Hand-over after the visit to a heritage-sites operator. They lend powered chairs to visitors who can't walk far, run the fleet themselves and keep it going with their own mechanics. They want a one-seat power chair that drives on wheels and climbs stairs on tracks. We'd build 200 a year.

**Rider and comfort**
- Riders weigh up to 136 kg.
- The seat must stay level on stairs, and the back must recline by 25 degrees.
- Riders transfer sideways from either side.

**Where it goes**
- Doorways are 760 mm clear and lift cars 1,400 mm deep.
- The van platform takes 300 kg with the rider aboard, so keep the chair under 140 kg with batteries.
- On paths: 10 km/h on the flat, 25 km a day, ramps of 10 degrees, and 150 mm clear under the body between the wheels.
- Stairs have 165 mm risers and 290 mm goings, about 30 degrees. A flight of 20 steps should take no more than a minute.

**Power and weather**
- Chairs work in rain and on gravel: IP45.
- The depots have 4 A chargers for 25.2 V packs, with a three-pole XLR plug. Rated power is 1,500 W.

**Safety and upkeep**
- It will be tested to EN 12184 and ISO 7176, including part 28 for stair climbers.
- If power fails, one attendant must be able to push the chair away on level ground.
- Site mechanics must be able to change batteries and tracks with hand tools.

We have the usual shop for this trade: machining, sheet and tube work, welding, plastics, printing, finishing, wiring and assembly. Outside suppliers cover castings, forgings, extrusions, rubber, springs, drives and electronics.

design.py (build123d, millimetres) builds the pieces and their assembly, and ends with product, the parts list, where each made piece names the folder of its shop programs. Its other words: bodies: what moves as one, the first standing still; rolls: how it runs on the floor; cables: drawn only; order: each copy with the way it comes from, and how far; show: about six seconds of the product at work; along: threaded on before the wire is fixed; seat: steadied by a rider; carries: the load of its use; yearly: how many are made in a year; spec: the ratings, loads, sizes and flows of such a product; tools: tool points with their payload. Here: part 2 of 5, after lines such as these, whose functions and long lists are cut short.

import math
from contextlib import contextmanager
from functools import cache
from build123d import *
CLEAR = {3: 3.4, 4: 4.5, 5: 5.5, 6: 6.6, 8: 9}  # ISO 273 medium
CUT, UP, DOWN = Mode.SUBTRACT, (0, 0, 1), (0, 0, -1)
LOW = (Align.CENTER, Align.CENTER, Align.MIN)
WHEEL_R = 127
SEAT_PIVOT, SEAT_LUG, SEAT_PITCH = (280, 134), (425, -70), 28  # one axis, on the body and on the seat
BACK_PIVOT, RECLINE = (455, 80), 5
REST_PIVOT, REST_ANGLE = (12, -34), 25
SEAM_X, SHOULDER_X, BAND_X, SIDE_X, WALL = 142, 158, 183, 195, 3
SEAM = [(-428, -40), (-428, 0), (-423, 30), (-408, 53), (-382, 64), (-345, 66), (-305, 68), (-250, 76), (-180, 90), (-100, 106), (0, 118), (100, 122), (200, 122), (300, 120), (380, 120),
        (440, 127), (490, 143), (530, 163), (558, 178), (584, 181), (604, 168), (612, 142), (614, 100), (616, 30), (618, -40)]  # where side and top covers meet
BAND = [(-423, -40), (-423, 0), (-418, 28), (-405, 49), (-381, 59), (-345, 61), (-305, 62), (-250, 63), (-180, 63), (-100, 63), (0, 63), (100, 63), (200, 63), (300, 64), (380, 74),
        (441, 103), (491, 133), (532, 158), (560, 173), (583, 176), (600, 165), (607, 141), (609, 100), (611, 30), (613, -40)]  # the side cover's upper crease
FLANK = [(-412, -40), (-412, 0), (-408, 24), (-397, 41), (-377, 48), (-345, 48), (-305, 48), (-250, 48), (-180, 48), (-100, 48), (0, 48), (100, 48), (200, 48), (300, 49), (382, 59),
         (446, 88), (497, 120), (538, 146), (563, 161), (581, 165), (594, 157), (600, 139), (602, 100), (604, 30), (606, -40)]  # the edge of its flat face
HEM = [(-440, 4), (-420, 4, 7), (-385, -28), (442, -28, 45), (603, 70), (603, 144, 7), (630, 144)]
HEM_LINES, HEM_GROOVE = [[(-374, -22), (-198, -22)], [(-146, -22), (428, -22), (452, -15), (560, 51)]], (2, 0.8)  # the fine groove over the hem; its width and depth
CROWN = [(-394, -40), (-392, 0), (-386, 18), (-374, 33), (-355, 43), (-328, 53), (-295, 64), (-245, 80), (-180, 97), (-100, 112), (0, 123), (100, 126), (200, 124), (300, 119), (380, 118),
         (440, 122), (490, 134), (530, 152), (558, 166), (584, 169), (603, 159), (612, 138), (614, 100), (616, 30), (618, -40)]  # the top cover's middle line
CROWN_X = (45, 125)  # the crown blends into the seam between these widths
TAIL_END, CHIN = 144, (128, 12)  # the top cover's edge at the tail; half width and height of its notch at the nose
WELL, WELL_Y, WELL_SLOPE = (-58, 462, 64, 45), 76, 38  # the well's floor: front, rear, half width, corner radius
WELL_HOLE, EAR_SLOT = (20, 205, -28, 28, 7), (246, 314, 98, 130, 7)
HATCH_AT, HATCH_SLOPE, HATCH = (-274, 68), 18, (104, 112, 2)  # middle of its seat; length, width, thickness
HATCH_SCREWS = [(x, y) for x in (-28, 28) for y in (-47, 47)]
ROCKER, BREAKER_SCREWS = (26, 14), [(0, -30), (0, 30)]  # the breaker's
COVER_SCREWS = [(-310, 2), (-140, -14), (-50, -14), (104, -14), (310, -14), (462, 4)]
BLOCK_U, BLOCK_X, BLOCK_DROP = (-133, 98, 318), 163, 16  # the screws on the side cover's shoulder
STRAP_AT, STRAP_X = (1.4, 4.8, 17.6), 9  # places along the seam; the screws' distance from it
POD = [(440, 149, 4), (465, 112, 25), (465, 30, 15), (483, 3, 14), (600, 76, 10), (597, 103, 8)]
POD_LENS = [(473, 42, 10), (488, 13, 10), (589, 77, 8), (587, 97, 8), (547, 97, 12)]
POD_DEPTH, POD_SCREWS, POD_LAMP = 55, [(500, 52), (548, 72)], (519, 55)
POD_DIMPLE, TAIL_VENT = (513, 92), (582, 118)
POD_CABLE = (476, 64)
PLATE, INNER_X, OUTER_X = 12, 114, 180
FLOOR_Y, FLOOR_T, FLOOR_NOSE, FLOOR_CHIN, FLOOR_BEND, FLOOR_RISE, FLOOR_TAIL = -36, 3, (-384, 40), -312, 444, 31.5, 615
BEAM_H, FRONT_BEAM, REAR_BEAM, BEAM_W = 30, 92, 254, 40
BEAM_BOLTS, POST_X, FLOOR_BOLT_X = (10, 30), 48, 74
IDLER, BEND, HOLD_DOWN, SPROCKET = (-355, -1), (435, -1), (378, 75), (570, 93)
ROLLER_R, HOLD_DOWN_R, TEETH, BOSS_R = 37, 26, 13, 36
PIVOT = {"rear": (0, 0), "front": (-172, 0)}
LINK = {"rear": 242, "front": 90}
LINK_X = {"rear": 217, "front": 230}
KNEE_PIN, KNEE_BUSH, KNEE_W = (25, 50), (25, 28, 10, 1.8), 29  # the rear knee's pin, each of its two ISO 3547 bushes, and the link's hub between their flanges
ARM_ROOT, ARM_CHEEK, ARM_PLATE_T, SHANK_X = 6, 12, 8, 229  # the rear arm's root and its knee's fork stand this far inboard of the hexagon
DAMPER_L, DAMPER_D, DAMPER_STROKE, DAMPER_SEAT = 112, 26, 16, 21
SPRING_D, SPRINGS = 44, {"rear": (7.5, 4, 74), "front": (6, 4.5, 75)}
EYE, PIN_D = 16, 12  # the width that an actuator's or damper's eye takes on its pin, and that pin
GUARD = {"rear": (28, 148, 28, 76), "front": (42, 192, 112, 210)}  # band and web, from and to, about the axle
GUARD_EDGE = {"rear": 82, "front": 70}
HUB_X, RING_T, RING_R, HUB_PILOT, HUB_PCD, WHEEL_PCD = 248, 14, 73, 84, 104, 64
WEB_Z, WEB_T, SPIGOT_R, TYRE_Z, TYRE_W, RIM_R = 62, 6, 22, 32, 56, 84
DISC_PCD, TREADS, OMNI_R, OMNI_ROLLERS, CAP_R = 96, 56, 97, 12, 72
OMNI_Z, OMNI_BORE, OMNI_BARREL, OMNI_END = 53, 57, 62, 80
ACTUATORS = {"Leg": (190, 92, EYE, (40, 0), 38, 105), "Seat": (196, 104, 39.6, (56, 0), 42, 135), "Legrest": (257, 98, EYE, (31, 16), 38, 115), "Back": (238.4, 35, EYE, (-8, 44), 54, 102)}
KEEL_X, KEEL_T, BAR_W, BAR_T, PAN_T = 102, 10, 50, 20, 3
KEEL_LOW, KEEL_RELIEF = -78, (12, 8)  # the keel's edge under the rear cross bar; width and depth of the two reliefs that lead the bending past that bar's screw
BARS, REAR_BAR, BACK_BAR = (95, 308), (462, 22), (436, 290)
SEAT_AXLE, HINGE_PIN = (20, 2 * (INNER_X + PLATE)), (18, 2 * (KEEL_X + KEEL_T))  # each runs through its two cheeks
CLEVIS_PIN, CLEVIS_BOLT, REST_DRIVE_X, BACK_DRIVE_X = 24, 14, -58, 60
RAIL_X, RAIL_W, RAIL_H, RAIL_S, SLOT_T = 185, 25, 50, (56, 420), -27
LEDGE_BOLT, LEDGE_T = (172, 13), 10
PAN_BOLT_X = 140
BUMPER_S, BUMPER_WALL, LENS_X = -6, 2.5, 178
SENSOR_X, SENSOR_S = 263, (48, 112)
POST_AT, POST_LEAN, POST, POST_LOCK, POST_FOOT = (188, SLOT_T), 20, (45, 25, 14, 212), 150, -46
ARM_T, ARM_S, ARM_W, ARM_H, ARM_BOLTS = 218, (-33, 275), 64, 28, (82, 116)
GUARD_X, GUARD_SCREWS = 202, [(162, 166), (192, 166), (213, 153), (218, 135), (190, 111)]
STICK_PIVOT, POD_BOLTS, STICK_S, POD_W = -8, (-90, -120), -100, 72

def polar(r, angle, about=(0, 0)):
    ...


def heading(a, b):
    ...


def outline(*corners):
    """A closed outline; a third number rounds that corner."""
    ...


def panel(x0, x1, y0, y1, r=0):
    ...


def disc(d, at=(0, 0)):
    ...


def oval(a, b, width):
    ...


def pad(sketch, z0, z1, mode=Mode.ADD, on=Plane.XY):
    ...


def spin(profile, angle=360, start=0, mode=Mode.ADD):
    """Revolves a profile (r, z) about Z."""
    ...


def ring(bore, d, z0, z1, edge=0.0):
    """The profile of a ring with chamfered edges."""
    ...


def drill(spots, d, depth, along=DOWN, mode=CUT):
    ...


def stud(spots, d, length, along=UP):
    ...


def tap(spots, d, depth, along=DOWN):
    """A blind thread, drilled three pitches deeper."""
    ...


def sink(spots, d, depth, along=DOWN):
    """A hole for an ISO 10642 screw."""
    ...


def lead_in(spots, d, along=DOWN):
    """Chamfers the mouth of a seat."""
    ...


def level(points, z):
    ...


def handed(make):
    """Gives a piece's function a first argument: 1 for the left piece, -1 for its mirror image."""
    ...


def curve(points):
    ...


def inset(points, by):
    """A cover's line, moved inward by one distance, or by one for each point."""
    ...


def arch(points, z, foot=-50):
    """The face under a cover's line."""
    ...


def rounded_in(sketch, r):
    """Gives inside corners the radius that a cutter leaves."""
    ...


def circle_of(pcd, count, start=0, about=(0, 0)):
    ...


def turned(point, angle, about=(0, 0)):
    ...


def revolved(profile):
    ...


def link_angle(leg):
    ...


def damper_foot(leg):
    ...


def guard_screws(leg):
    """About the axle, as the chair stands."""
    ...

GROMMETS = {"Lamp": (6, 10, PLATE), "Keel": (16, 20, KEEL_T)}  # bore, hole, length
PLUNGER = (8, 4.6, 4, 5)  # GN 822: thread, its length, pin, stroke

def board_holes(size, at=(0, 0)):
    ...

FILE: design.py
def end_washer_profile():
    return [(4.5, 0), (16, 0), (16, 2.2), (17, 2.2), (17, 4.7), (16.2, 5.5), (8.96, 5.5), (4.5, 1.04)]


@cache
def make_end_washer():
    return revolved(end_washer_profile())


@cache
def make_pivot_cap():
    """Six fingers snap under the end washer's rim."""
    with BuildPart() as p:
        spin([(17.3, -10.7), (18.7, -10.7), (18.7, 0), (22, 0), (22, 2, 1.5), (12, 5, 30), (0, 5), (0, 2), (17.2, 0), (17.2, -8.9), (16.5, -8.9), (16.5, -9.4)])
        pad(Sketch() + [disc(12, at) for at in circle_of(36, 6)], -11, 0, CUT)
    return p.part


@handed
def make_link(leg):
    """From the knee along X to the axle; z = 0 is its inboard face."""
    axle, foot, step, t = (LINK[leg], 0), damper_foot(leg), HUB_X - LINK_X[leg], HUB_X + RING_T - LINK_X[leg]
    shank = oval((0, 0), axle, 44)
    plan = rounded_in(shank + disc(2 * RING_R, axle) + oval(foot, axle, 22), 7)
    with BuildPart() as p:
        if leg == "rear":
            pad(disc(44), 0, step)
            pad(shank - disc(124, axle), SHANK_X - LINK_X[leg], step)
            pad(plan, step, t)
            pad(panel(-30, 52, -30, 30), KNEE_W, t, CUT)
            drill([(0, 0, step)], KNEE_BUSH[1], step)
            lead_in([(0, 0, KNEE_W)], KNEE_BUSH[1])
            drill([(*foot, t)], 8, RING_T)
        else:
            pad(plan, step, t)
            pad(disc(40) + disc(20, foot), 0, step)
            drill([(0, 0, t)], 23, t)
            drill([(0, 0, t)], 32, t - 22.9)
            tap([(*foot, 0)], 8, 15, UP)
        drill([(*axle, t)], HUB_PILOT, t)
        lead_in([(*axle, step)], HUB_PILOT, UP)
        lead_in([(0, 0, 0)], KNEE_BUSH[1] if leg == "rear" else 23, UP)
        drill(level(circle_of(HUB_PCD, 6, 30, axle), t), 5, RING_T)
        drill(level([turned(s, -link_angle(leg), axle) for s in guard_screws(leg)], t), 4, RING_T)
    return p.part


DAMPER_EYE, DAMPER_SLEEVE_L = 12.7, 15.4
DAMPER_SLEEVE = [(4.1, 0), (8, 0), (8, 1.5), (PIN_D / 2, 1.5), (PIN_D / 2, DAMPER_SLEEVE_L - 0.3), (PIN_D / 2 - 0.3, DAMPER_SLEEVE_L), (4.1, DAMPER_SLEEVE_L)]


@cache
def make_damper_sleeve():
    """Its screw clamps it to the leg, and the damper's eye turns on it"""
    return revolved(DAMPER_SLEEVE)


def damper_eye():
    pad(disc(20) + panel(0, 17, -6, 6), -DAMPER_EYE / 2, DAMPER_EYE / 2)
    drill([(0, 0, EYE / 2)], PIN_D + 0.05, EYE)


@cache
def make_damper():
    with BuildPart() as p:
        damper_eye()
        stud([(DAMPER_SEAT - 5, 0, 0)], DAMPER_D, 55, (1, 0, 0))
        drill([(40, 0, 0)], 18, DAMPER_STROKE + 8, (1, 0, 0))
        drill([(50, 0, 0)], 10.1, 30, (1, 0, 0))
    return p.part


@cache
def make_damper_rod():
    with BuildPart() as p:
        damper_eye()
        stud([(DAMPER_SEAT - 5, 0, 0)], SPRING_D, 5, (1, 0, 0))
        stud([(DAMPER_SEAT, 0, 0)], 10, DAMPER_L - DAMPER_SEAT - 44 - DAMPER_STROKE, (1, 0, 0))
        stud([(DAMPER_L - 48 - DAMPER_STROKE, 0, 0)], 17.9, 8, (1, 0, 0))
    return p.part


SPRING_L = DAMPER_L - 2 * DAMPER_SEAT


@cache
def make_spring(leg):
    return revolved(ring(SPRING_D - 2 * SPRINGS[leg][0], SPRING_D, 0, SPRING_L))


GUARD_LINE = [(60, 0), (78, 0), (88, 10), (100, 11), (108, 18), (125, 19), (136, 31)]  # the mudguard's inner face
GUARD_BACK = [(139, 29.8), (126.4, 16.1), (124.8, 16.1), (109.2, 15.1), (101.2, 8.1), (89.3, 7.1), (79.2, -3), (60, -3)]


@handed
def make_mudguard(leg):
    a, b, c, d = GUARD[leg]
    with BuildPart() as p:
        spin([*GUARD_LINE[5:], (138, GUARD_EDGE[leg]), (141, GUARD_EDGE[leg]), *GUARD_BACK[:3]], b - a, a)
        spin(GUARD_LINE[:6] + GUARD_BACK[2:], d - c, c)
        for end, way in ((a, 1), (b, -1)):
            pad(outline((-way, 30), (14 * way, 85), (-way, 85)), 120, 150, CUT, Plane((0, 0, 0), x_dir=(*polar(1, end + 90), 0), z_dir=(*polar(1, end), 0)))
        drill(level(guard_screws(leg), 0), CLEAR[4], 3)
    return p.part


# Wheels
@cache
def make_hub_drive():
    with BuildPart() as p:
        spin([(0, -45), (22, -45), (22, -44), (24, -44), (24, -45), (33, -45), (33, -41), (45, -41), (48, -38), (48, 0), (HUB_PILOT / 2 - 0.02, 0), (HUB_PILOT / 2 - 0.02, 17), (41, 18), (41, 44), (17.55, 44), (17.55, 14), (0, 14)])
        stud(level(circle_of(HUB_PCD, 6, 30), 0), 12, 28, DOWN)
        drill(level(circle_of(HUB_PCD, 6, 30), 0), CLEAR[5], 28)
        drill(level(circle_of(HUB_PCD, 6, 30), -28), 10.5, 14)
        drill(level(circle_of(57, 6), -45), 4.5, 1.5, UP)
        stud([(44, 0, LEVER_Z)], 14, 8, (1, 0, 0))
        drill([(52, 0, LEVER_Z)], 6.05, 10, (-1, 0, 0))
    return p.part


LEVER_Z = -26


@cache
def make_hub_lever():
    """A quarter turn lifts the hub's brake for pushing the chair, and opens a switch that stops the driver."""
    with BuildPart() as p:
        stud([(0, 0, 0.1)], 6, 10, DOWN)
        pad(disc(14) + oval((0, 0), (-15, 0), 8), 0.1, 6)
    return p.part


@cache
def make_hub_rotor():
    with BuildPart() as p:
        spin([(0, 14.2), (17.5, 14.2), (17.5, 44.2), (40, 44.2), (40, WEB_Z - 1), (39, WEB_Z), (SPIGOT_R - 0.02, WEB_Z), (SPIGOT_R - 0.02, WEB_Z + 4), (0, WEB_Z + 4)])
        drill(level(circle_of(WHEEL_PCD, 6), WEB_Z), 6, 12)
    return p.part


def rim_profile():
    z0, z1, web = TYRE_Z + 2, TYRE_Z + TYRE_W - 6, WEB_Z + WEB_T
    return [(RIM_R - 5, z0), (RIM_R - 1, z0), (RIM_R, z0 + 1), (RIM_R, z1 - 1), (RIM_R - 1, z1), (RIM_R - 5, z1), (RIM_R - 5, web), (SPIGOT_R, web), (SPIGOT_R, WEB_Z + 0.5), (SPIGOT_R + 0.5, WEB_Z), (RIM_R - 5, WEB_Z)]


RIM_GROOVE = (RIM_R - 2, WEB_Z - 2, WEB_Z + WEB_T + 2)  # takes the tyre's bead


@cache
def make_rim():
    with BuildPart() as p:
        spin(rim_profile())
        spin(ring(2 * RIM_GROOVE[0], 3 * RIM_R, *RIM_GROOVE[1:]), mode=CUT)
        drill(level(circle_of(WHEEL_PCD, 6), WEB_Z + WEB_T), CLEAR[6], WEB_T)
        drill(level(circle_of(DISC_PCD, 3), WEB_Z + WEB_T), 4, WEB_T)
    return p.part


TYRE_BORE = RIM_R - 1.8  # stretched onto the rim


@cache
def make_tyre():
    z0, z1, mid = TYRE_Z, TYRE_Z + TYRE_W, TYRE_Z + TYRE_W / 2
    bead = [(TYRE_BORE, RIM_GROOVE[2]), (TYRE_BORE - 1.6, RIM_GROOVE[2] - 1), (TYRE_BORE - 1.6, RIM_GROOVE[1] + 1), (TYRE_BORE, RIM_GROOVE[1])]
    groove = outline((-6, z0), (5, z0 + 14), (-3, mid), (5, z1 - 14), (-6, z1), (-2, z1), (9, z1 - 14), (1, mid), (9, z0 + 14), (-2, z0))
    with BuildPart() as p:
        spin([(TYRE_BORE, z0), (WHEEL_R - 8, z0), (WHEEL_R - 1.5, z0 + 7), (WHEEL_R, z0 + 20), (WHEEL_R, z1 - 20), (WHEEL_R - 1.5, z1 - 7), (WHEEL_R - 8, z1), (RIM_R + 2, z1), (TYRE_BORE, z1 - 4), *bead])
        extrude([Rot(0, 0, k * 360 / TREADS) * (Plane.YZ.offset(WHEEL_R - 4.5) * groove.face()) for k in range(TREADS)], 6, mode=CUT)
    return p.part


DISC_Z = TYRE_Z + TYRE_W - 6


@cache
def wheel_disc_form():
    with BuildPart() as p:
        spin([(0, DISC_Z), (RIM_R - 1, DISC_Z), (RIM_R - 1.05, DISC_Z + 3), (19.5, DISC_Z + 3), (18.5, DISC_Z + 5), (0, DISC_Z + 5)])
        with Locations(level(circle_of(DISC_PCD, 3), DISC_Z + 3)):
            Cone(11.5, 10.5, 1.5, align=LOW)
        sink(level(circle_of(DISC_PCD, 3), DISC_Z + 4.5), 4, 4.5)
    return p.part


@cache
def make_wheel_disc():
    with BuildPart() as p:
        add(wheel_disc_form())
        spin([(0, DISC_Z), (17, DISC_Z), (16, DISC_Z + 2), (0, DISC_Z + 2)], mode=CUT)
        with Locations(level(circle_of(DISC_PCD, 3), WEB_Z + WEB_T)):
            Cone(4.7, 5, DISC_Z - WEB_Z - WEB_T, align=LOW)
            Cone(2.45, CLEAR[4] / 2, DISC_Z - WEB_Z - WEB_T, align=LOW, mode=CUT)
    return p.part


@cache
def make_omni_wheel():
    """The carrier of a single-row omni wheel: barrel, web, and a hooked spoke with its axle for each roller."""
    spoke = outline((17, 57), (21, 56), (30.6, 66.3), (50.5, 70.5), (50.5, 102), (46.5, 102), (46.5, 73.5), (29.5, 68.8))
    with BuildPart() as p:
        spin([(OMNI_BORE, 2 * OMNI_Z - OMNI_END), (OMNI_BARREL, 2 * OMNI_Z - OMNI_END), (OMNI_BARREL, OMNI_END), (OMNI_BORE, OMNI_END), (OMNI_BORE, WEB_Z + WEB_T), (SPIGOT_R, WEB_Z + WEB_T), (SPIGOT_R, WEB_Z), (OMNI_BORE, WEB_Z)])
        spin(ring(2 * OMNI_BARREL - 2, 2 * OMNI_BARREL + 2, OMNI_END - 7, OMNI_END - 2.8), mode=CUT)
        drill(level(circle_of(WHEEL_PCD, 6), WEB_Z + WEB_T), CLEAR[6], WEB_T)
        pad(Sketch() + [Rot(0, 0, k * 360 / OMNI_ROLLERS) * spoke for k in range(OMNI_ROLLERS)], OMNI_Z - 4, OMNI_Z + 4)
        with Locations([Rot(0, 0, k * 360 / OMNI_ROLLERS) * Pos(12, OMNI_R, OMNI_Z) * Rot(0, 90, 0) for k in range(OMNI_ROLLERS)]):
            Cylinder(3.5, 36, align=LOW)
    return p.part


@cache
def make_omni_roller():
    """Its outline follows the wheel's rim; the next roller's small end lies in its cup."""
    rim = lambda z, less=0.0: (math.sqrt(WHEEL_R ** 2 - z * z) - OMNI_R - less, z)
    ribs = [point for z in (7, 20, 33) for point in (rim(z - 1), rim(z - 0.6, 2), rim(z + 0.6, 2), rim(z + 1))]
    return revolved([(0, 9), (22, 9), (26.5, 0), (26.5, -6), rim(-6), rim(0), *ribs, rim(46), (3.55, 46), (3.55, 11.9), (0, 11.9)])


def wheel_cap_line(wall):
    return [(CAP_R - wall, OMNI_END), (CAP_R - wall - 0.12, OMNI_END + 6 - wall * 0.8, 4 - wall), (CAP_R / 2, OMNI_END + 12 - wall, 150), (0, OMNI_END + 12.5 - wall)]


@cache
def make_wheel_cap():
    with BuildPart() as p:
        spin([(0, OMNI_END), *wheel_cap_line(0)])
        spin([(0, OMNI_END), *wheel_cap_line(2.5)], mode=CUT)
        spin([(OMNI_BARREL + r, OMNI_END + z) for r, z in ((1.5, -5.5), (0.3, -5.5), (-0.35, -3.4), (0.2, -2.6), (0.05, 6), (1.8, 6))])  # its bead snaps onto the barrel
    return p.part


# Linear actuators, along X from the base pin; the rod from its own pin back
NECK = {"Leg": 42, "Seat": 24, "Legrest": 84, "Back": 24}  # the flat part of the rod


@cache
def make_actuator(kind):
    shut, stroke, eye, (y, z), motor, end = ACTUATORS[kind]
    across = Plane.YZ
    with BuildPart() as p:
        pad(oval((0, 0), (24, 0), 22), 0.2 - eye / 2, eye / 2 - 0.2)
        pad(oval((0, 0), (y, z), 38), 28, 58, on=across)
        stud([(28, y, z)], motor, 30, (1, 0, 0))
        stud([(58, y, z)], motor - 1, end - 58, (1, 0, 0))
        stud([(58, 0, 0)], 32, shut - NECK[kind] - 60, (1, 0, 0))
        drill([(0, 0, eye / 2)], PIN_D + 0.05, eye)
        drill([(38, 0, 0)], 24, stroke + 10, (1, 0, 0))
        drill([(38, 0, 0)], 20.1, shut, (1, 0, 0))
    return p.part


@cache
def make_actuator_rod(kind):
    shut = ACTUATORS[kind][0]
    with BuildPart() as p:
        pad(oval((0, 0), (8 - NECK[kind], 0), 19), 0.2 - EYE / 2, EYE / 2 - 0.2)
        stud([(-NECK[kind], 0, 0)], 20, shut - NECK[kind] - 48, (-1, 0, 0))
        stud([(48 - shut, 0, 0)], 23.9, 10, (-1, 0, 0))
        drill([(0, 0, EYE / 2)], PIN_D + 0.05, EYE)
    return p.part


# Covers
def eased(rows, before, after):
    """Rounds the crease along the middle one of three rows of points; before and after: the shares of the faces that it takes."""
    return [[b + (a - b) * before * i + (c - b) * after * k for a, b, c in zip(*rows)] for i, k in ((1, 0), (0.25, 0.25), (0, 1))]


@cache
def side_form(wall):
    """The side cover's outside, or with wall its inside."""
    lines = [(SEAM, SEAM_X, 1 / 3), (inset(SEAM, 2), SHOULDER_X, 0.7), (BAND, BAND_X, 0.53), (FLANK, SIDE_X, 1), (inset(FLANK, 6), SIDE_X, 1)]  # with the share of the wall that lies across
    slopes = [[math.atan2(x1 - x0, math.dist(a, b)) for a, b in zip(low, high)] for (low, x0, _), (high, x1, _) in zip(lines[:3], lines[1:])]
    rows, share = [], 1 - wall / 20
    for k, (line, x, across) in enumerate(lines):
        faces = zip(*slopes[max(min(k - 1, 2), 0):k + 1])
        mitres = [wall * sum(math.sin(a) * (1 - across * math.cos(a)) for a in both) / sum(math.sin(a) ** 2 for a in both) for both in faces]
        rows.append([Vector(*at, x - wall * across) for at in inset(line, mitres)])
    rows = [rows[0], *eased(rows[:3], 0.3 * share, 0.09 * share), rows[2], *eased(rows[2:], 0.25 * share, 0.6 * share)]
    u, w = HOLD_DOWN
    boss = lambda r: oval(HOLD_DOWN, (u + 8, w - 45), 2 * r)
    with BuildPart() as p:
        loft([arch([(v.X, v.Y) for v in row], row[0].Z, -50 - wall + (row[0].Z - rows[0][0].Z) / 10) for row in rows], ruled=True)
        loft([Pos(0, 0, x) * boss(r) for x, r in ((SHOULDER_X + 1 - wall * 2, BOSS_R + 1 - wall * 0.8), (SIDE_X - 4 - wall * 0.45, BOSS_R - 2 - wall), (SIDE_X - wall, BOSS_R - 6.5 - wall * 0.42))], ruled=True)
    return p.part


@cache
def shoulder_spot(k):
    """A screw's place on the side cover's shoulder, and the normal there."""
    return max(side_form(0).find_intersection_points(Axis((BLOCK_U[k], 300, BLOCK_X), (0, -1, 0))), key=lambda hit: hit[0].Y)


def block_place(k):
    """Where that screw's block is fastened, and the heading from there to the screw."""
    spot, normal = shoulder_spot(k)
    way = heading((0, 0), (normal.X, normal.Y))
    return polar(-BLOCK_DROP, way, (spot.X, spot.Y)), way


def strap_place(t):
    """On the seam: X along it, Y across the chair, Z out of the covers."""
    line = curve(SEAM).geom_adaptor()
    spot, way = line.Value(t), line.DN(t, 1)
    return Plane((spot.X(), spot.Y(), SEAM_X), x_dir=(way.X(), way.Y(), 0), z_dir=(-way.Y(), way.X(), 0))


SHOULDER_LEAN = math.degrees(math.atan(2 / (SHOULDER_X - SEAM_X)))
STRAP_SCREWS = [Pos(0, STRAP_X, 0), Rot(SHOULDER_LEAN, 0, 0) * Pos(0, -STRAP_X, 0)]  # top cover's, side cover's
GAUGE_AT = (IDLER[0] + 7, -4)


def pierce(places, d):
    """Screw holes square to a cover's surface."""
    with Locations(places):
        Cylinder(d / 2, 9, mode=CUT)


def side_windows():
    """For the two leg shafts, the take-up's gauge and a drain."""
    u, w = GAUGE_AT
    return [disc(39, PIVOT["rear"]), disc(44, PIVOT["front"]), oval((u - 14, w), (u + 14, w), 13), oval((-96, -2), (-96, -40), 13)]


@handed
def make_side_cover():
    with BuildPart() as p:
        add(side_form(0))
        add(side_form(WALL), mode=CUT)
        pad(outline(*HEM, (630, -70), (-440, -70)), SEAM_X - 5, SIDE_X + 5, CUT)
        for window in side_windows():
            pad(window, SIDE_X - WALL, SIDE_X, CUT)
        pad(Sketch() + [oval(a, b, HEM_GROOVE[0]) for run in HEM_LINES for a, b in zip(run, run[1:])], SIDE_X - HEM_GROOVE[1], SIDE_X, CUT)
        drill(level(COVER_SCREWS, SIDE_X), CLEAR[5], WALL)
        drill(level(POD_SCREWS, SIDE_X), CLEAR[4], WALL)
        drill([(*POD_CABLE, SIDE_X)], 8, WALL)
        drill([(*TAIL_VENT, SIDE_X)], 4, WALL)
        pierce([Plane(spot, z_dir=normal).location for spot, normal in map(shoulder_spot, range(len(BLOCK_U)))], CLEAR[4])
        pierce([strap_place(t).location * STRAP_SCREWS[1] for t in STRAP_AT], CLEAR[3])
    return p.part


@cache
def make_cover_block(k):
    """Stands on the inner plate, under the side cover's shoulder."""
    normal = shoulder_spot(k)[1]
    tilt, spot = math.degrees(math.acos(normal.Z)), (BLOCK_DROP, BLOCK_X - INNER_X - PLATE)
    seat = polar(-WALL - 0.35, 90 - tilt, spot)
    low, high = polar(-9, -tilt, seat), polar(4, -tilt, seat)
    with BuildPart() as p:
        pad(outline((-6, 0), (high[0], 0), high, low, (-6, low[1] - 8)), -7, 7, on=Plane.XZ)
        drill([(seat[0], 0, seat[1])], 3.2, 14, (-math.sin(math.radians(tilt)), 0, -normal.Z))
        drill([(0, 0, 0)], 3.2, 15, UP)
    return p.part


@cache
def make_seam_strap():
    top, drop = -WALL - 0.5, 13 * math.tan(math.radians(SHOULDER_LEAN))
    with BuildPart() as p:
        pad(outline((15, top), (0, top), (-12.5, top - drop), (-12, top - drop - 6), (15, top - 6)), -5, 5, on=Plane.YZ)
        with Locations(STRAP_SCREWS):
            Cylinder(1.1, 30, mode=CUT)
    return p.part


def hatch_plane():
    return Plane((*HATCH_AT, 0), x_dir=(*polar(1, HATCH_SLOPE), 0), z_dir=(*polar(1, HATCH_SLOPE + 90), 0))


def hatch_outline(more):
    return panel(-HATCH[0] / 2 - more, HATCH[0] / 2 + more, -HATCH[1] / 2 - more, HATCH[1] / 2 + more, 12 + more)


@cache
def top_form(wall):
    def line(x):
        t = min(max((abs(x) - CROWN_X[0]) / (CROWN_X[1] - CROWN_X[0]), 0), 1)
        return [Vector(a) + (Vector(b) - Vector(a)) * t * t * (3 - 2 * t) for a, b in zip(CROWN, SEAM)]

    def section(x):
        points = [(v.X, v.Y) for v in line(x)]
        ways = [Vector(q) - Vector(v) for v, q in zip(points, inset(points, 1))]
        return arch([tuple(Vector(v) + way * wall * math.hypot(1, (b - a).dot(way)))[:2] for v, way, a, b in zip(points, ways, line(x - 0.5), line(x + 0.5))], x, -50 - wall)

    front, rear, half, r = WELL
    lip, spread = wall * math.tan(math.radians(45 - WELL_SLOPE / 2)), math.tan(math.radians(WELL_SLOPE))
    with BuildPart() as p:
        loft([section(x) for x in range(-160, 161, 16)])
        loft([Plane.ZX.offset(WELL_Y - wall + up) * panel(-half - g, half + g, front - g, rear + g, r + g) for up in (0, 100) for g in [lip + up * spread]], ruled=True, mode=CUT)
        loft([hatch_plane().offset(up - wall) * hatch_outline(0.5 + wall * 0.32 + up * 1.4) for up in (0, 16)], ruled=True, mode=CUT)
        fillet([edge for rim in p.faces().sort_by(SortBy.AREA)[-2:].wires() if len(rim.edges()) > 4 for edge in rim.edges()], 8 - wall)
    return p.part


def plan(sketch, y0, y1, mode=CUT):
    """A sketch in plan (X to the rear, Y across) between two heights."""
    pad(sketch, -y1, -y0, mode, Plane.XZ)


def top_openings():
    u0, u1, x0, x1, r = EAR_SLOT
    return [panel(*WELL_HOLE), panel(*EAR_SLOT), panel(u0, u1, -x1, -x0, r), panel(HATCH_AT[0] - 40, HATCH_AT[0] + 40, -38, 38, 10)]


COVER_POST = (6, 12, WELL_Y - WALL - FLOOR_Y - FLOOR_T - BEAM_H)


def post_spots():
    return [(u + BEAM_W / 2, k * POST_X) for u in (FRONT_BEAM, REAR_BEAM) for k in (-1, 1)]

@cache
def make_top_cover():
    with BuildPart() as p:
        add(top_form(0))
        add(top_form(WALL), mode=CUT)
        pad(outline((-440, 0), (560, 0), (560, TAIL_END), (630, TAIL_END), (630, 200), (-440, 200)), 0.3 - SEAM_X, SEAM_X - 0.3, Mode.INTERSECT)
        pad(panel(-CHIN[0], CHIN[0], -20, CHIN[1]), 380, 440, CUT, Plane.ZY)
        for opening in top_openings():
            plan(opening, 30, 150)
        drill([(u, WELL_Y, x) for u, x in post_spots()], CLEAR[5], WALL, (0, -1, 0))
        pierce([hatch_plane().location * Pos(*s) for s in HATCH_SCREWS], 4)
        pierce([Pos(0, 0, (side - 1) * (SEAM_X - STRAP_X)) * strap_place(t).location * STRAP_SCREWS[0] for t in STRAP_AT for side in (1, -1)], CLEAR[3])
    return p.part


APRON_T, APRON_HOLES = 2, [(49, 62, 42), (113, 126.5, 33)]  # from, to and width, for the actuator's motor and tube
LOOM_AT, LOOM_D = (192, 14), 8


@cache
def make_apron():
    """Shuts the well's hole round the seat's actuator and loom; the loom is laid in through a slit."""
    (u0, u1, x0, x1, r), (u, x) = WELL_HOLE, LOOM_AT
    with BuildPart() as p:
        pad(panel(u0 - 9, u1 + 9, x0 - 9, x1 + 9, r + 9) - [oval((a, 0), (b, 0), width) for a, b, width in APRON_HOLES] - disc(LOOM_D, LOOM_AT) - panel(u, u1 + 10, x - 0.3, x + 0.3), 0, APRON_T)
    return p.part


@cache
def make_hatch():
    """Carries the breaker, and covers the main fuses. The breaker's three leads have loops, on which it lifts out by 120."""
    with BuildPart() as p:
        pad(hatch_outline(0), 0, HATCH[2])
        drill(level(HATCH_SCREWS, HATCH[2]), 4, HATCH[2])
        drill(level(BREAKER_SCREWS, HATCH[2]), CLEAR[4], HATCH[2])
        pad(panel(-ROCKER[0] / 2 - 0.3, ROCKER[0] / 2 + 0.3, -ROCKER[1] / 2 - 0.3, ROCKER[1] / 2 + 0.3, 3.3), 0, HATCH[2], CUT)
    return p.part


HATCH_STRIP_T = 8


@cache
def make_hatch_strip():
    """Glued under the top cover, it takes two of the hatch's screws"""
    x = HATCH_SCREWS[-1][0]
    with BuildPart() as p:
        pad(oval((-x, 0), (x, 0), 12), 0, HATCH_STRIP_T)
        drill([(k * x, 0, HATCH_STRIP_T) for k in (-1, 1)], 2.7, HATCH_STRIP_T)
    return p.part


def drafted(corners, z0, z1, less=0.0, draft=1.5):
    """A rounded outline, drawn in by less at z0 and leaning in with its draft."""
    def at(by):
        out = []
        for k, (x, y, r) in enumerate(corners):
            before, after = heading(corners[k - 1], (x, y)), heading((x, y), corners[(k + 1) % len(corners)])
            turn = (after - before + 180) % 360 - 180
            out.append((*polar(by / math.cos(math.radians(turn / 2)), before + turn / 2 + 90, (x, y)), max(r - math.copysign(by, turn), 0.6)))
        return outline(*out)
    return [Pos(0, 0, z0) * at(less), Pos(0, 0, z1) * at(less + abs(z1 - z0) * math.tan(math.radians(draft)))]


@handed
def pod_room():
    """What the mould's core leaves free."""
    with BuildPart() as p:
        loft(drafted(POD, 0, POD_DEPTH - 2.5, 2.5), ruled=True)
        with Locations(level(POD_SCREWS, 0)):
            Cone(4.4, 6.6, POD_DEPTH - 2, align=LOW, mode=CUT)
    return p.part


@handed
def make_tail_pod():
    room = pod_room(1)
    with BuildPart() as p:
        loft(drafted(POD, 0, POD_DEPTH), ruled=True)
        add(room, mode=CUT)
        with Locations(level(POD_SCREWS, 12)):
            Cone(2.4, 4.1, POD_DEPTH - 12, align=LOW, mode=CUT)
        with Locations(level(POD_SCREWS, 0)):
            Cone(1.55, 1.7, 12, align=LOW, mode=CUT)
        drill([(*POD_LAMP, POD_DEPTH)], 20.3, 2.5)
        with Locations((*POD_DIMPLE, POD_DEPTH - 0.8)):
            Cone(1.8, 2, 0.8, align=LOW, mode=CUT)
    return p.part


@handed
def make_pod_lens():
    with BuildPart() as p:
        loft(drafted(POD_LENS, 0, 6, draft=15), ruled=True)
        drill([(*POD_LAMP, 0)], 25, 3.5, UP)
    return p.part


@cache
def make_lamp():
    return revolved([(0, -16), (10, -16), (10, 0), (11.5, 0), (11.5, 2), (0, 3)])


# Seat frame
BAR_TOP = -PAN_T
DRIVE_PIN = (BARS[1], BAR_TOP - BAR_T - CLEVIS_PIN)


def bar_ends(at):
    """The two screws in each end of an upright bar."""
    return [(at[0] + BAR_T / 2, at[1] + k * 15) for k in (-1, 1)]


@cache
def make_keel():
    s, t = SEAT_LUG
    notches = [c for at in BARS[::-1] for k in (1, -1) for c in [(at + k * (BAR_W / 2 + 0.25), BAR_TOP), (at + k * (BAR_W / 2 + 0.25), BAR_TOP - BAR_T)][::k]]
    (wide, deep), floor = KEEL_RELIEF, BAR_TOP - BAR_T
    with BuildPart() as p:
        pad(outline((-2, -8, 3), (-2, -49, 10), (170, -52, 90), (270, KEEL_LOW, 90), (s - 26, KEEL_LOW, 8), (s - 15, t - 19, 15), (s + 19, t - 19, 17), (s + 23, -50, 10), (483, -20, 8), (483, 56, 10),
                    (BACK_PIVOT[0] + 18, BACK_PIVOT[1] + 18, 17), (BACK_PIVOT[0] - 17, BACK_PIVOT[1] + 18, 16), (BACK_PIVOT[0] - 17, BAR_TOP, 2), *notches, (32, BAR_TOP), (26, -8)), 0, KEEL_T)
        pad(Sketch() + [oval((BARS[1] + k * wide, floor), (BARS[1] + k * wide, floor - deep + wide / 2), wide) for k in (-1, 1)], 0, KEEL_T, CUT)
        drill([(*SEAT_LUG, KEEL_T)], 23, KEEL_T)
        drill(level([REST_PIVOT, BACK_PIVOT], KEEL_T), HINGE_PIN[0], KEEL_T)
        drill(level(bar_ends(REAR_BAR), KEEL_T), CLEAR[8], KEEL_T)
        drill([(*DRIVE_PIN, KEEL_T)], 12, KEEL_T)  # lets a key reach the actuator's pin
        drill([(*KEEL_CABLES, KEEL_T)], GROMMETS["Keel"][1], KEEL_T)
        tap([(at, floor, KEEL_T / 2) for at in BARS], 6, 13, (0, -1, 0))
        tap([(BUMPER_SCREW_S, BAR_TOP, KEEL_T / 2)], 4, 11, (0, -1, 0))
    return p.part


BUMPER_SCREW_S, KEEL_CABLES = 40, (362, -26)
JUNCTION, JUNCTION_SIZE = (385, 0), (50, 64, 16)


def cross_bar_screws():
    """(along the seat, across it), from the bar's middle."""
    return [(k * LEDGE_BOLT[1], side * LEDGE_BOLT[0]) for k in (-1, 1) for side in (-1, 1)] + [(0, side * (KEEL_X + KEEL_T / 2)) for side in (-1, 1)]


@cache
def make_cross_bar(drives):
    with BuildPart() as p:
        pad(panel(-BAR_W / 2, BAR_W / 2, -BAR_T, 0), -RAIL_X, RAIL_X)
        sink([(s, 0, x) for s, x in cross_bar_screws()], 6, BAR_T, (0, -1, 0))
        for x in drives:
            sink([(k * CLEVIS_BOLT, 0, x) for k in (-1, 1)], 8, BAR_T, (0, -1, 0))
        drill([(0, 0, k * PAN_BOLT_X) for k in (-1, 1)], 5, BAR_T, (0, -1, 0))
    return p.part


@cache
def make_upright_bar(half):
    """Carries a clevis of the backrest's actuator."""
    with BuildPart() as p:
        pad(panel(0, BAR_T, -BAR_W / 2, BAR_W / 2), -half, half)
        sink([(0, k * CLEVIS_BOLT, BACK_DRIVE_X) for k in (-1, 1)], 8, BAR_T, (1, 0, 0))
        for side in (1, -1):
            tap(level(bar_ends((0, 0)), side * half), 8, 17, (0, 0, -side))
    return p.part


CLEVIS = [(-24, 0), (22, 0), (22, 37), (EYE / 2, 37), (EYE / 2, 10), (-EYE / 2, 10), (-EYE / 2, 37), (-24, 37)]
CLEVIS_L = 44


@cache
def make_clevis():
    with BuildPart() as p:
        pad(outline(*CLEVIS), -CLEVIS_L / 2, CLEVIS_L / 2, on=Plane.YZ)
        drill([(0, 22, CLEVIS_PIN)], PIN_D, 22, (0, -1, 0))
        drill([(0, 0, CLEVIS_PIN)], 10, 24, (0, -1, 0))
        drill([(k * CLEVIS_BOLT, 0, 0) for k in (-1, 1)], 8, 10, UP)
    return p.part


def rail_section():
    """(outward from the rail's inner face, up): outline and void. The slot takes 8 mm T-nuts."""
    top, ledge, w = BAR_TOP, BAR_TOP - BAR_T, RAIL_W
    slot = [(w, SLOT_T - 4.1), (w - 3, SLOT_T - 4.1), (w - 3, SLOT_T - 10), (w - 12, SLOT_T - 10)]
    slot += [(x, 2 * SLOT_T - t) for x, t in slot[::-1]]
    edge = [(0, top - RAIL_H), (w - 3, top - RAIL_H), (w, top - RAIL_H + 3), *slot, (w, top - 3), (w - 3, top), (0, top), (0, ledge), (-23, ledge), (-23, ledge - LEDGE_T), (0, ledge - LEDGE_T)]
    void = [(4, SLOT_T - 12), (w - 16, SLOT_T - 12), (w - 16, SLOT_T + 14), (w - 4, SLOT_T + 14), (w - 4, top - 4), (4, top - 4)]
    return edge, void


@handed
def make_seat_rail():
    edge, void = rail_section()
    across = Plane((0, 0, 0), x_dir=(0, 0, 1), z_dir=(-1, 0, 0))
    with BuildPart() as p:
        pad(outline(*edge) - outline(*void), -RAIL_S[1], -RAIL_S[0], on=across)
        drill([(at + k * LEDGE_BOLT[1], BAR_TOP - BAR_T, LEDGE_BOLT[0] - RAIL_X) for at in BARS for k in (-1, 1)], 6, LEDGE_T, (0, -1, 0))
        tap([(s, BAR_TOP - RAIL_H, RAIL_W - 10) for s, t in block_bolts()], 6, 9, (0, 1, 0))
    return p.part


@cache
def make_rail_cap():
    """Symmetrical about the slot, in which its plug is glued."""
    with BuildPart() as p:
        pad(outline((0, -25), (9, -25, 6), (9, 25, 6), (0, 25)), 0, RAIL_W)
        pad(panel(-10, 0, -9.8, 9.8), RAIL_W - 11.8, RAIL_W - 3.2)
    return p.part


@cache
def make_t_nut(d):
    with BuildPart() as p:
        pad(panel(-9, 9, -9.5, 9.5), -8, 0)
        drill([(0, 0, 0)], d, 8)
    return p.part


@cache
def make_seat_pan():
    with BuildPart() as p:
        pad(panel(RAIL_S[0] + 2, 430, -RAIL_X, RAIL_X, 12), 0, PAN_T)
        drill([(at, k * PAN_BOLT_X, PAN_T) for at in BARS for k in (-1, 1)], CLEAR[5], PAN_T)
        drill([(JUNCTION[0], k * 38, PAN_T) for k in (-1, 1)], CLEAR[4], PAN_T)
    return p.part


CUSHION_SEAM = 22


@cache
def make_seat_cushion():
    with BuildPart() as p:
        widest = Pos(0, 0, CUSHION_SEAM) * panel(2, 440, -194, 194, 48)
        extrude(widest, 78 - CUSHION_SEAM, taper=3)
        extrude(widest, -CUSHION_SEAM, taper=3)
        fillet(p.edges().group_by(Axis.Z)[-1], 42)
        fillet(p.edges().group_by(Axis.Z)[0], 16)
        with Locations((215, 0, 60 + 520)):
            Cylinder(520, 520, rotation=(0, 90, 0), mode=CUT)  # dished between the side bolsters
    return p.part


# The bumper is drawn as it leaves its mould: X across, Y up, Z forward from its rear rim
BUMPER_DEPTH = RAIL_S[0] - BUMPER_S
BUMPER_HALF = [(73, -17, 5), (95, -57, 5), (129, -57, 5), (176, -52, 5), (209, -52, 8), (209, 0, 6)]
BUMPER = BUMPER_HALF + [(-x, y, r) for x, y, r in BUMPER_HALF[::-1]]


def bumper_body(wall):
    with BuildPart() as p:
        loft(drafted(BUMPER, 0, BUMPER_DEPTH - wall, wall, 1), ruled=True)
        for side in (1, -1):
            pad(outline((side * (196 - wall * 1.4), BUMPER_DEPTH), (side * (220 - wall * 1.4), BUMPER_DEPTH - 24), (side * 230, BUMPER_DEPTH + 5)), -5, 70, CUT, Plane.XZ)
    return p.part


def lens_corner(side):
    with BuildPart() as p:
        loft([Plane.YZ.offset(side * x) * outline((5, 6), (5, 70), (-60, 70), (-60, 44)) for x in (LENS_X, 230)])
    return p.part


@cache
def bumper_form():
    with BuildPart() as p:
        add(bumper_body(0))
        add([lens_corner(1), lens_corner(-1)], mode=CUT)
    return p.part


@cache
def bumper_room():
    """What the mould's core leaves free: the inside, and the way for keels and legrest."""
    half = KEEL_X + KEEL_T + 4
    with BuildPart() as p:
        add(bumper_body(BUMPER_WALL))
        loft(drafted([(-half, -62, 3), (half, -62, 3), (half, -19, 3), (-half, -19, 3)], 0, BUMPER_DEPTH - BUMPER_WALL - 1, 0, 1), ruled=True)
    return p.part


@cache
def bumper_blank():
    with BuildPart() as p:
        add(bumper_form())
        add(bumper_room(), mode=CUT)
    return p.part


@cache
def make_bumper():
    with BuildPart() as p:
        add(bumper_blank())
        drill([(k * (KEEL_X + KEEL_T / 2), 0, RAIL_S[0] - BUMPER_SCREW_S) for k in (-1, 1)], CLEAR[4], 6, (0, -1, 0))
    return p.part


@handed
def make_corner_lens():
    with BuildPart() as p:
        add(bumper_body(0))
        add(lens_corner(1), mode=Mode.INTERSECT)
        add(bumper_body(BUMPER_WALL), mode=CUT)
    return p.part


@cache
def make_corner_lamp():
    with BuildPart() as p:
        pad(panel(-7, 7, -16, 16, 2), 0, 30)
    return p.part


SENSOR_D = 40


@cache
def make_sensor_pod():
    """Symmetrical about its middle, with z = 0 on the rail."""
    z, (front, rear) = SENSOR_X - RAIL_X - RAIL_W, SENSOR_S
    with BuildPart() as p:
        pad(oval((0, 26), (0, z), 50) + panel(-22, 22, 0, 26), front + 34, rear, on=Plane.YZ)
        fillet(p.edges().group_by(Axis.X)[-1], 2)
        stud([(front, 0, z)], 50, 34, (1, 0, 0))
        pad(panel(RAIL_S[0] + 2, front + 34, -13, 13, 0), 0, 5)
        pad(panel(front + 34, rear - 3, -3.9, 3.9), -2.8, 0)
        drill([(front, 0, z)], SENSOR_D + 0.2, 17, (1, 0, 0))
        drill([(front + 17, 0, z)], 45, 20, (1, 0, 0))
        pad(oval((0, 26), (0, z), 45) + panel(-19.5, 19.5, 3, 26), front + 36.5, rear - 2.5, CUT, Plane.YZ)
        drill([(rear - 14, -25, 14)], 5, 50, (0, 1, 0))
        drill([(SENSOR_SCREW, 0, z + 25)], 5, 10)  # for the key
        drill([(SENSOR_SCREW, 0, z)], 9, z - 5)
        drill([(SENSOR_SCREW, 0, 5)], CLEAR[5], 5)
    return p.part


SENSOR_SCREW = 68


@cache
def make_step_sensor():
    return revolved([(0, -16), (SENSOR_D / 2, -16), (SENSOR_D / 2, -2), (SENSOR_D / 2 - 3, -2), (SENSOR_D / 2 - 4, -3), (0, -3)])


# Armrests; the post is drawn along X from its bolt in the rail
POST_BORE = (35.4, 20.4)
POST_WAY = 90 + POST_LEAN
LEVER_AT, SLIDER_SCREWS = (50, 14), [(98, 199), (108, 206), (116, 196)]
SPINE_T = ARM_T + 3  # slider and joystick pivot reach through the shell's floor, and seat on the spine


def on_post(point):
    return turned(point, POST_WAY, POST_AT)


def post_section():
    return panel(-POST[0] / 2, POST[0] / 2, -POST[1] / 2, POST[1] / 2, 3) - panel(-POST_BORE[0] / 2, POST_BORE[0] / 2, -POST_BORE[1] / 2, POST_BORE[1] / 2)


DOCK, DOCK_NOSE, DOCK_SCREWS, DOCK_SEAT = (34, 13, 20), 8, (16, 27), 7.5  # each half's length, height and width; from where the halves meet; under the heads


def dock_threads(way):
    """In the front wall of the post (1) or its foot (-1); the joystick may be fitted on either side."""
    drill([(POST[2] + way * s, POST[0] / 2, 0) for s in DOCK_SCREWS], 4, (POST[0] - POST_BORE[0]) / 2, (0, -1, 0))


@cache
def make_dock(plug):
    """An armrest's connector parts as it lifts off, and mates as it goes back on. The right one carries the pod's lead, the left one only a bridge in the stop line. X runs away from the other half, and z = 0 lies on the post."""
    length, high, width = DOCK
    nose = lambda more: panel(-7 - more, 7 + more, 3 - more, high - 3 + more, 2 + more)
    with BuildPart() as p:
        pad(outline((-width / 2, 0), (width / 2, 0), (width / 2, high, 3), (-width / 2, high, 3)), 0.1, length, on=Plane.YZ)
        if plug:
            pad(nose(0), -DOCK_NOSE, 0.1, on=Plane.YZ)
        else:
            pad(nose(0.3), 0, DOCK_NOSE + 0.5, CUT, Plane.YZ)
        drill([(s, 0, high) for s in DOCK_SCREWS], CLEAR[4], high)
        drill([(s, 0, high) for s in DOCK_SCREWS], 8, high - DOCK_SEAT)
    return p.part


@cache
def make_post():
    width, t, foot, top = POST
    with BuildPart() as p:
        pad(post_section(), foot, top, on=Plane.YZ)
        drill([(LEVER_AT[0], -width / 2, 0)], PLUNGER[0], (width - POST_BORE[0]) / 2, (0, 1, 0))
        drill([(POST_LOCK, 0, t / 2)], CLEAR[6], t)
        drill([(LEVER_AT[0], k * LEVER_AT[1], t / 2) for k in (-1, 1)], 4, t)
        dock_threads(1)
    return p.part


def make_post_rivet():
    with BuildPart() as p:
        spin([(0, -2), (2.02, -2), (2.02, 0), (3.5, 0), (3.3, 0.8), (2, 1.7), (0, 2)])
    return p.part


POST_CORE = (35, 20, -62, 88)  # its section, its foot and its top
LASHING_S, LASHING_PLATE, LASHING_SCREWS = -46, (28, 22, 4), [(7, -6), (7, 6)]  # the plate's middle along the post; its length, width and thickness


def make_lashing_ring():
    """z = 0 lies on the post, and the ring hangs down along -X."""
    length, width, t = LASHING_PLATE
    with BuildPart() as p:
        pad(panel(-length / 2, length / 2, -width / 2, width / 2, 3), 0, t)
        pad(panel(-length / 2, 0, -4, 4, 1), t, t + 7)
        with Locations((-length / 2 - 5, 0, t + 3)):
            Torus(10, 2)
        drill(level(LASHING_SCREWS, t), CLEAR[4], t)
    return p.part


@cache
def make_post_foot():
    """Stays on the rail, and the post stands on it."""
    with BuildPart() as p:
        pad(post_section(), POST_CORE[2], POST[2], on=Plane.YZ)
        drill([(s, 0, POST[1] / 2) for s in (0, POST_FOOT)], CLEAR[8], POST[1])
        dock_threads(-1)
        drill([(LASHING_S + s, POST[0] / 2, z) for s, z in LASHING_SCREWS], 4, (POST[0] - POST_BORE[0]) / 2, (0, -1, 0))
    return p.part


@cache
def make_post_core():
    """Bolted in the foot; the armrest lifts off it for a sideways transfer. Its ramp pushes the plunger back."""
    width, t, foot, top = POST_CORE
    with BuildPart() as p:
        pad(outline((foot, -width / 2), (top - 14, -width / 2), (top, 5.5 - width / 2), (top, width / 2 - 1), (top - 3, width / 2), (foot, width / 2)), 0, t)
        drill([(s, 0, t) for s in (0, POST_FOOT)], CLEAR[8], t)
        drill([(LEVER_AT[0], -width / 2, t / 2)], PLUNGER[2] + 0.2, 8, (0, 1, 0))
    return p.part


def block_bolts():
    s, t = on_post((POST_FOOT, 0))
    return [(s - 16, t - 16), (s + 12, t - 16)]


@cache
def make_post_block():
    """Bolted under the rail, it keeps the post from turning about its T-nut."""
    top, (s, t) = BAR_TOP - RAIL_H, on_post((POST_FOOT, 0))
    with BuildPart() as p:
        pad(outline((s - 34, top), (s - 26, t - 16, 6), (s + 22, t - 16, 6), (s + 30, top)), 0, 20)
        drill([(s, t, 20)], 8, 20)
        drill(level(block_bolts(), 10), CLEAR[6], top - t + 16, (0, 1, 0))
    return p.part


@cache
def make_slider():
    half = POST_BORE[0] / 2 - 0.25
    stem = [on_post(q) for q in ((POST[3] + 24, half), (POST_CORE[3] + 2, half), (POST_CORE[3] + 2, -half), (POST[3] + 14, -half))]
    with BuildPart() as p:
        pad(outline((*stem[0], 14), (*stem[1], 2), (*stem[2], 2), (*stem[3], 10), (ARM_BOLTS[1] + 18, ARM_T - 3), (ARM_BOLTS[1] + 18, SPINE_T), (ARM_BOLTS[0] - 18, SPINE_T), (ARM_BOLTS[0] - 18, ARM_T - 4)), 0, 20)
        drill([(*on_post((POST_LOCK - k * 25, 0)), 20) for k in range(3)], 6, 20)  # 200, 225 and 250 above the cushion
        drill(level(SLIDER_SCREWS, 20), 4, 20)
        tap([(s, SPINE_T, 10) for s in ARM_BOLTS], 6, 15, (0, -1, 0))
    return p.part


@handed
def make_post_sleeve():
    """Holds the side guard on the post; z = 0 lies on the guard."""
    width, t = POST[:2]
    z0 = RAIL_X + RAIL_W - GUARD_X - 3
    along = Plane((*POST_AT, 0), x_dir=(*polar(1, POST_WAY), 0), z_dir=UP)
    section = Plane((*POST_AT, 0), x_dir=(*polar(1, POST_WAY + 90), 0), z_dir=(*polar(1, POST_WAY), 0))
    pocket = [(168, 92, 3), (212, 104, 10), (233, 135, 14), (218, 178, 10), (137, 178, 3)]
    blister = [(177, 104, 3), (209, 111, 8), (225, 136, 10), (212, 170, 8), (153, 170, 3)]
    face = Plane((*blister[0][:2], 0), x_dir=(*polar(1, POST_WAY), 0), z_dir=(*polar(1, POST_WAY + 90), 0))
    with BuildPart() as p:
        loft(drafted(pocket, 0, 38, draft=10), ruled=True)
        loft(drafted(pocket, 0, 35.5, 2.5, 10), ruled=True, mode=CUT)
        loft(drafted(blister, 36, 51, draft=3), ruled=True)
        loft(drafted(blister, 35, 48.5, 2.5, 3), ruled=True, mode=CUT)
        pad(panel(10, 60, 41, 48, 2), -1.4, 1, CUT, face)
        stud(level(GUARD_SCREWS, 0), 8.5, 36)
        pad(panel(-width / 2 - 3, width / 2 + 3, 0, z0 + t + 3, 4), 112, POST[3] - 4, on=section)
        pad(panel(125, 195, width / 2, width / 2 + 11, 3), 0, 14, on=along)
        pad(oval((140, 0), (178, 0), 22), z0 + t + 3, z0 + t + 5, on=along)
        pad(oval((140, 0), (178, 0), 17), z0 + t + 4, z0 + t + 5, CUT, along)
        pad(oval((150, 0), (168, 0), 11), z0 + t + 4, z0 + t + 8, on=along)
        pad(panel(-width / 2 - 0.25, width / 2 + 0.25, z0 - 0.25, z0 + t + 0.25, 3), 100, POST[3] + 20, CUT, section)
        drill([(*on_post((POST_LOCK, 0)), 0)], CLEAR[6], z0, UP)
        drill(level(GUARD_SCREWS, 0), 3.2, 16, UP)
    return p.part


@cache
def make_side_guard():
    with BuildPart() as p:
        pad(outline((32, 35, 25), (150, 35, 30), (200, 66, 30), (348, 66, 25), (352, 125, 30), (300, 194, 25), (22, 194, 30), (0, 150, 30)), 0, 3)
        drill([(*on_post((POST_LOCK, 0)), 3)], CLEAR[6], 3)
        drill(level(GUARD_SCREWS, 3), CLEAR[4], 3)
    return p.part


@cache
def make_lever():
    """The grip on the plunger's knob: pulled to the rear, it frees the armrest."""
    with BuildPart() as p:
        pad(oval((0, 0), (4, 24), 18) & panel(-20, 20, 0, 40), -7, 7, on=Plane.XZ)
        fillet(p.edges().filter_by(Plane.XZ).filter_by(lambda e: e.center().Z > 0.1), 2)
        drill([(0, 0, 0)], 10.2, 7.9, UP)
    return p.part


def arm_plan(front, rear, half):
    """In plan, fuller in the middle."""
    middle = (front + rear) / 2
    return outline((front, 5 - half, 9), (middle, -half, 600), (rear, 7 - half, 9), (rear, half - 7, 9), (middle, half, 600), (front, half - 5, 9))


@cache
def arm_shell_room():
    (front, rear), half = ARM_S, ARM_W / 2
    with BuildPart() as p:
        loft([Pos(0, 0, 3) * arm_plan(front + 7, rear - 37, half - 9), Pos(0, 0, ARM_H) * arm_plan(front + 2.5, rear - 5, half - 2.6)], ruled=True)
    return p.part


@cache
def make_arm_shell():
    (front, rear), half, room = ARM_S, ARM_W / 2, arm_shell_room()
    with BuildPart() as p:
        loft([arm_plan(front + 5, rear - 36, half - 7), Pos(0, 0, ARM_H) * arm_plan(front, rear, half)], ruled=True)
        add(room, mode=CUT)
        extrude(panel(rear - 41, rear - 37, -9, 9, 1.5), -9, taper=3)  # finger tab
        pad(panel(front - 1, front + 7, -10, 10), 0, 12, CUT)  # the mouth of the accessory channel
        pad(panel(ARM_BOLTS[0] - 18.5, ARM_BOLTS[1] + 18.5, -10.5, 10.5), 0, 3, CUT)
        drill([(s, 0, 3) for s in SHELL_SCREWS], CLEAR[5], 3)
        drill([(STICK_PIVOT, 0, 3)], LINK_PIVOT[1] + 1, 3)
    return p.part


SPINE, SHELL_SCREWS = (-23, 235, 25, 12), (40, 222)


@cache
def make_arm_spine():
    with BuildPart() as p:
        pad(panel(*SPINE[:2], -SPINE[2] / 2, SPINE[2] / 2), 0, SPINE[3])
        sink([(s, 0, SPINE[3]) for s in ARM_BOLTS], 6, SPINE[3])
        sink([(STICK_PIVOT + s, 0, SPINE[3]) for s in PIVOT_SCREWS], 5, SPINE[3])
        drill([(s, 0, SPINE[3]) for s in SHELL_SCREWS], 5, SPINE[3])
    return p.part


@cache
def make_arm_pad():
    with BuildPart() as p:
        extrude(arm_plan(*ARM_S, ARM_W / 2), 24, taper=3)
        with Locations((ARM_S[0] + 130, 0, 23.5 - 1900)):
            Cylinder(1900, 100, rotation=(90, 0, 0), mode=Mode.INTERSECT)
        fillet(p.faces().sort_by(Axis.Z)[-1].edges(), 5)
        extrude(panel(SPINE[0] + 7, SPINE[1] + 6, -17, 17, 8), 3 + SPINE[3] - ARM_H, taper=5)
    return p.part


# Joystick pod, in the seat's sizes
STICK_LINK_T, STICK_POD_T, POD_BOARD_T = 178, 198, 208
LINK_PIVOT, PIVOT_SCREWS, LINK_LOCK = (20, 28), (-8, 8), 10  # journal and head; its screws; the detent's height in the link
FRICTION_WASHER, DISC_SPRING = (20.2, 28, 1), (10.2, 28, 0.8, 1.15)  # DIN 2093: bore, diameter, thickness, and its height as fitted, 1.75 when free
DETENT, DIMPLE = (8, 16, 4, 2), 4  # thread, length, pin and stroke; the mouth of its 90 degree seat
POD_SWING = (-129.5, 107.5)  # until the pod meets the armrest, and the link the side guard
STOP_S, POD_LEAD = -158, (-68, 211, 12)
POD_SIDE = [(-68, STICK_POD_T, 5), (-68, 238, 5), (-196, 238, 22), (-258, 304, 4), (-280, 294, 4), (-228, STICK_POD_T, 45)]
POD_SEAM = [(-60, 221), (-207, 221), (-272, 303)]
POD_WALL, POD_GAP, POD_TAPE, POD_LIP = 2.5, 1, 1.5, (4.2, 1.5, 4)  # the tape is squeezed to the gap; the lip's inner face, and its reach below and above the seam
POD_DRAINS = [(s, k * 12) for s in (-78, -186) for k in (-1, 1)]
SOUNDER = (22, -21)  # on the board's underside, over five slits in the floor beside the link
POD_BOSSES, POD_BOARD, POD_BOARD_SIZE = [(s, k * 26) for s in (-82, -188) for k in (-1, 1)], -137, (90, 56)
TIP_SCREWS = [(-42, -26.5), (-42, 26.5)]  # in the front face
KNOB_SCREW = (5, 25, 15, 17)  # thread, length, and the knob's diameter and height


def pod_face(a, b):
    """A plane on the pod's face from corner a to corner b: X along it, Z outward."""
    (x0, y0, _), (x1, y1, _) = POD_SIDE[a], POD_SIDE[b]
    return Plane(((x0 + x1) / 2, (y0 + y1) / 2, 0), x_dir=(x1 - x0, y1 - y0, 0), z_dir=(y1 - y0, x0 - x1, 0))


@cache
def stick_pod_form(wall):
    rows = [(-POD_W / 2 + wall, 6 + wall * 0.4), (-POD_W / 2 + 6 + wall * 0.4, wall), (POD_W / 2 - 6 - wall * 0.4, wall), (POD_W / 2 - wall, 6 + wall * 0.4)]
    with BuildPart() as p:
        loft([drafted(POD_SIDE, z, z, less)[0] for z, less in rows], ruled=True)
    return p.part


def under_seam(up):
    """All that lies below the seam, when this is moved up by so much."""
    a, b, c = POD_SEAM
    slope = heading(b, c)
    top = polar(up, slope - 90, c)
    return outline((a[0], a[1] + up), polar(up / math.cos(math.radians(90 - slope / 2)), slope / 2, b), top, (-300, top[1]), (-300, 180), (a[0], 180))


@cache
def seam_band(outer, inner, low, high):
    """A strip along the seam, between two depths in the wall."""
    with BuildPart() as p:
        add(stick_pod_form(outer))
        add(stick_pod_form(inner), mode=CUT)
        pad(under_seam(high), -POD_W, POD_W, Mode.INTERSECT)
        pad(under_seam(low), -POD_W - 1, POD_W + 1, CUT)
    return p.part


def make_knob_screw():
    d, length, head, high = KNOB_SCREW
    with BuildPart() as p:
        spin([(0, -length), (d * 0.4, -length), (d / 2, d * 0.1 - length), (d / 2, 0), (d, 0), (d, high / 3), (head / 2, high / 3 + 1), (head / 2, high - 2), (head / 2 - 2, high), (0, high)])
    return p.part


def make_pod_gasket():
    return seam_band(0.3, POD_WALL - 0.1, 0, POD_TAPE)


@cache
def make_pod_base():
    """A lip stands behind the gasket, and four slits drain the floor."""
    inner, below, above = POD_LIP
    slits = [(POD_BOARD + SOUNDER[0] + 2.4 * k, -SOUNDER[1]) for k in range(-2, 3)]
    ledge, lip = seam_band(POD_WALL - 1, inner, -below, 0), seam_band(POD_WALL + 0.3, inner, 0, above)
    with BuildPart() as p:
        add(stick_pod_form(0))
        add(stick_pod_form(POD_WALL), mode=CUT)
        pad(Sketch() + [disc(9, at) for at in TIP_SCREWS], -16, -2, on=pod_face(4, 5))
        pad(under_seam(0), -POD_W, POD_W, Mode.INTERSECT)
        add([ledge, lip])
        plan(Sketch() + [oval((s - 3, x), (s + 3, x), 0.9) for s, x in POD_DRAINS] + [oval((s, x - 4), (s, x + 4), 0.9) for s, x in slits], STICK_POD_T - 1, STICK_POD_T + POD_WALL)
        for d, depth in ((3.4, 16), (6.4, 5)):
            pad(Sketch() + [disc(d, at) for at in TIP_SCREWS], -depth, 1, CUT, pod_face(4, 5))
        pad(disc(24, (-34, 0)) - disc(21, (-34, 0)) + disc(3, (-34, 0)), -0.8, 1, CUT, pod_face(4, 5))
        stud([(s, STICK_POD_T + 2, x) for s, x in POD_BOSSES], 10, POD_SEAM[0][1] - STICK_POD_T - 2, (0, 1, 0))
        stud([(s, STICK_POD_T + 2, 0) for s in POD_BOLTS], 14, 6.5, (0, 1, 0))
        stud([(s, STICK_POD_T + 2, x) for s, x in board_holes(POD_BOARD_SIZE, (POD_BOARD, 0))], 6.5, POD_BOARD_T - STICK_POD_T - 2, (0, 1, 0))
        drill([(s, POD_BOARD_T, x) for s, x in board_holes(POD_BOARD_SIZE, (POD_BOARD, 0))], 2.2, 8.7, (0, -1, 0))
        drill([(s, STICK_POD_T, x) for s, x in POD_BOSSES], 3.4, 30, (0, 1, 0))
        drill([(s, STICK_POD_T - 1, x) for s, x in POD_BOSSES], 6.4, 19, (0, 1, 0))
        drill([(s, STICK_POD_T, 0) for s in POD_BOLTS], 6, 8.5, (0, 1, 0))
        drill([POD_LEAD], 12, 4, (-1, 0, 0))
        pad(disc(22, (12, 0)), -4, 1, CUT, pod_face(4, 5))
    return p.part


@cache
def tip_bosses():
    with BuildPart() as p:
        pad(Sketch() + [disc(7, at) for at in TIP_SCREWS], -25.5, -6, on=pod_face(4, 5))
        pad(under_seam(0), -POD_W, POD_W, CUT)
    return p.part


@cache
def make_pod_top():
    """Its bosses stand on the base's, and so set the gasket's squeeze."""
    seam, top, bosses = POD_SEAM[0][1], POD_SIDE[1][1], tip_bosses()
    with BuildPart() as p:
        add(stick_pod_form(0))
        add(stick_pod_form(POD_WALL), mode=CUT)
        pad(under_seam(POD_GAP), -POD_W, POD_W, CUT)
        add(bosses)
        pad(Sketch() + [disc(2.2, at) for at in TIP_SCREWS], -24.8, -6, CUT, pod_face(4, 5))
        stud([(s, seam, x) for s, x in POD_BOSSES], 7, top - seam - 2, (0, 1, 0))
        drill([(s, seam, x) for s, x in POD_BOSSES], 2.2, 11, (0, 1, 0))
        drill([(STICK_S, top, 0)], 32, 3, (0, -1, 0))
        pad(panel(-22, 34, -22, 22, 2), -3, 1, CUT, pod_face(2, 3))
        drill([(STOP_S, top, 0)], 12, 3, (0, -1, 0))
    return p.part
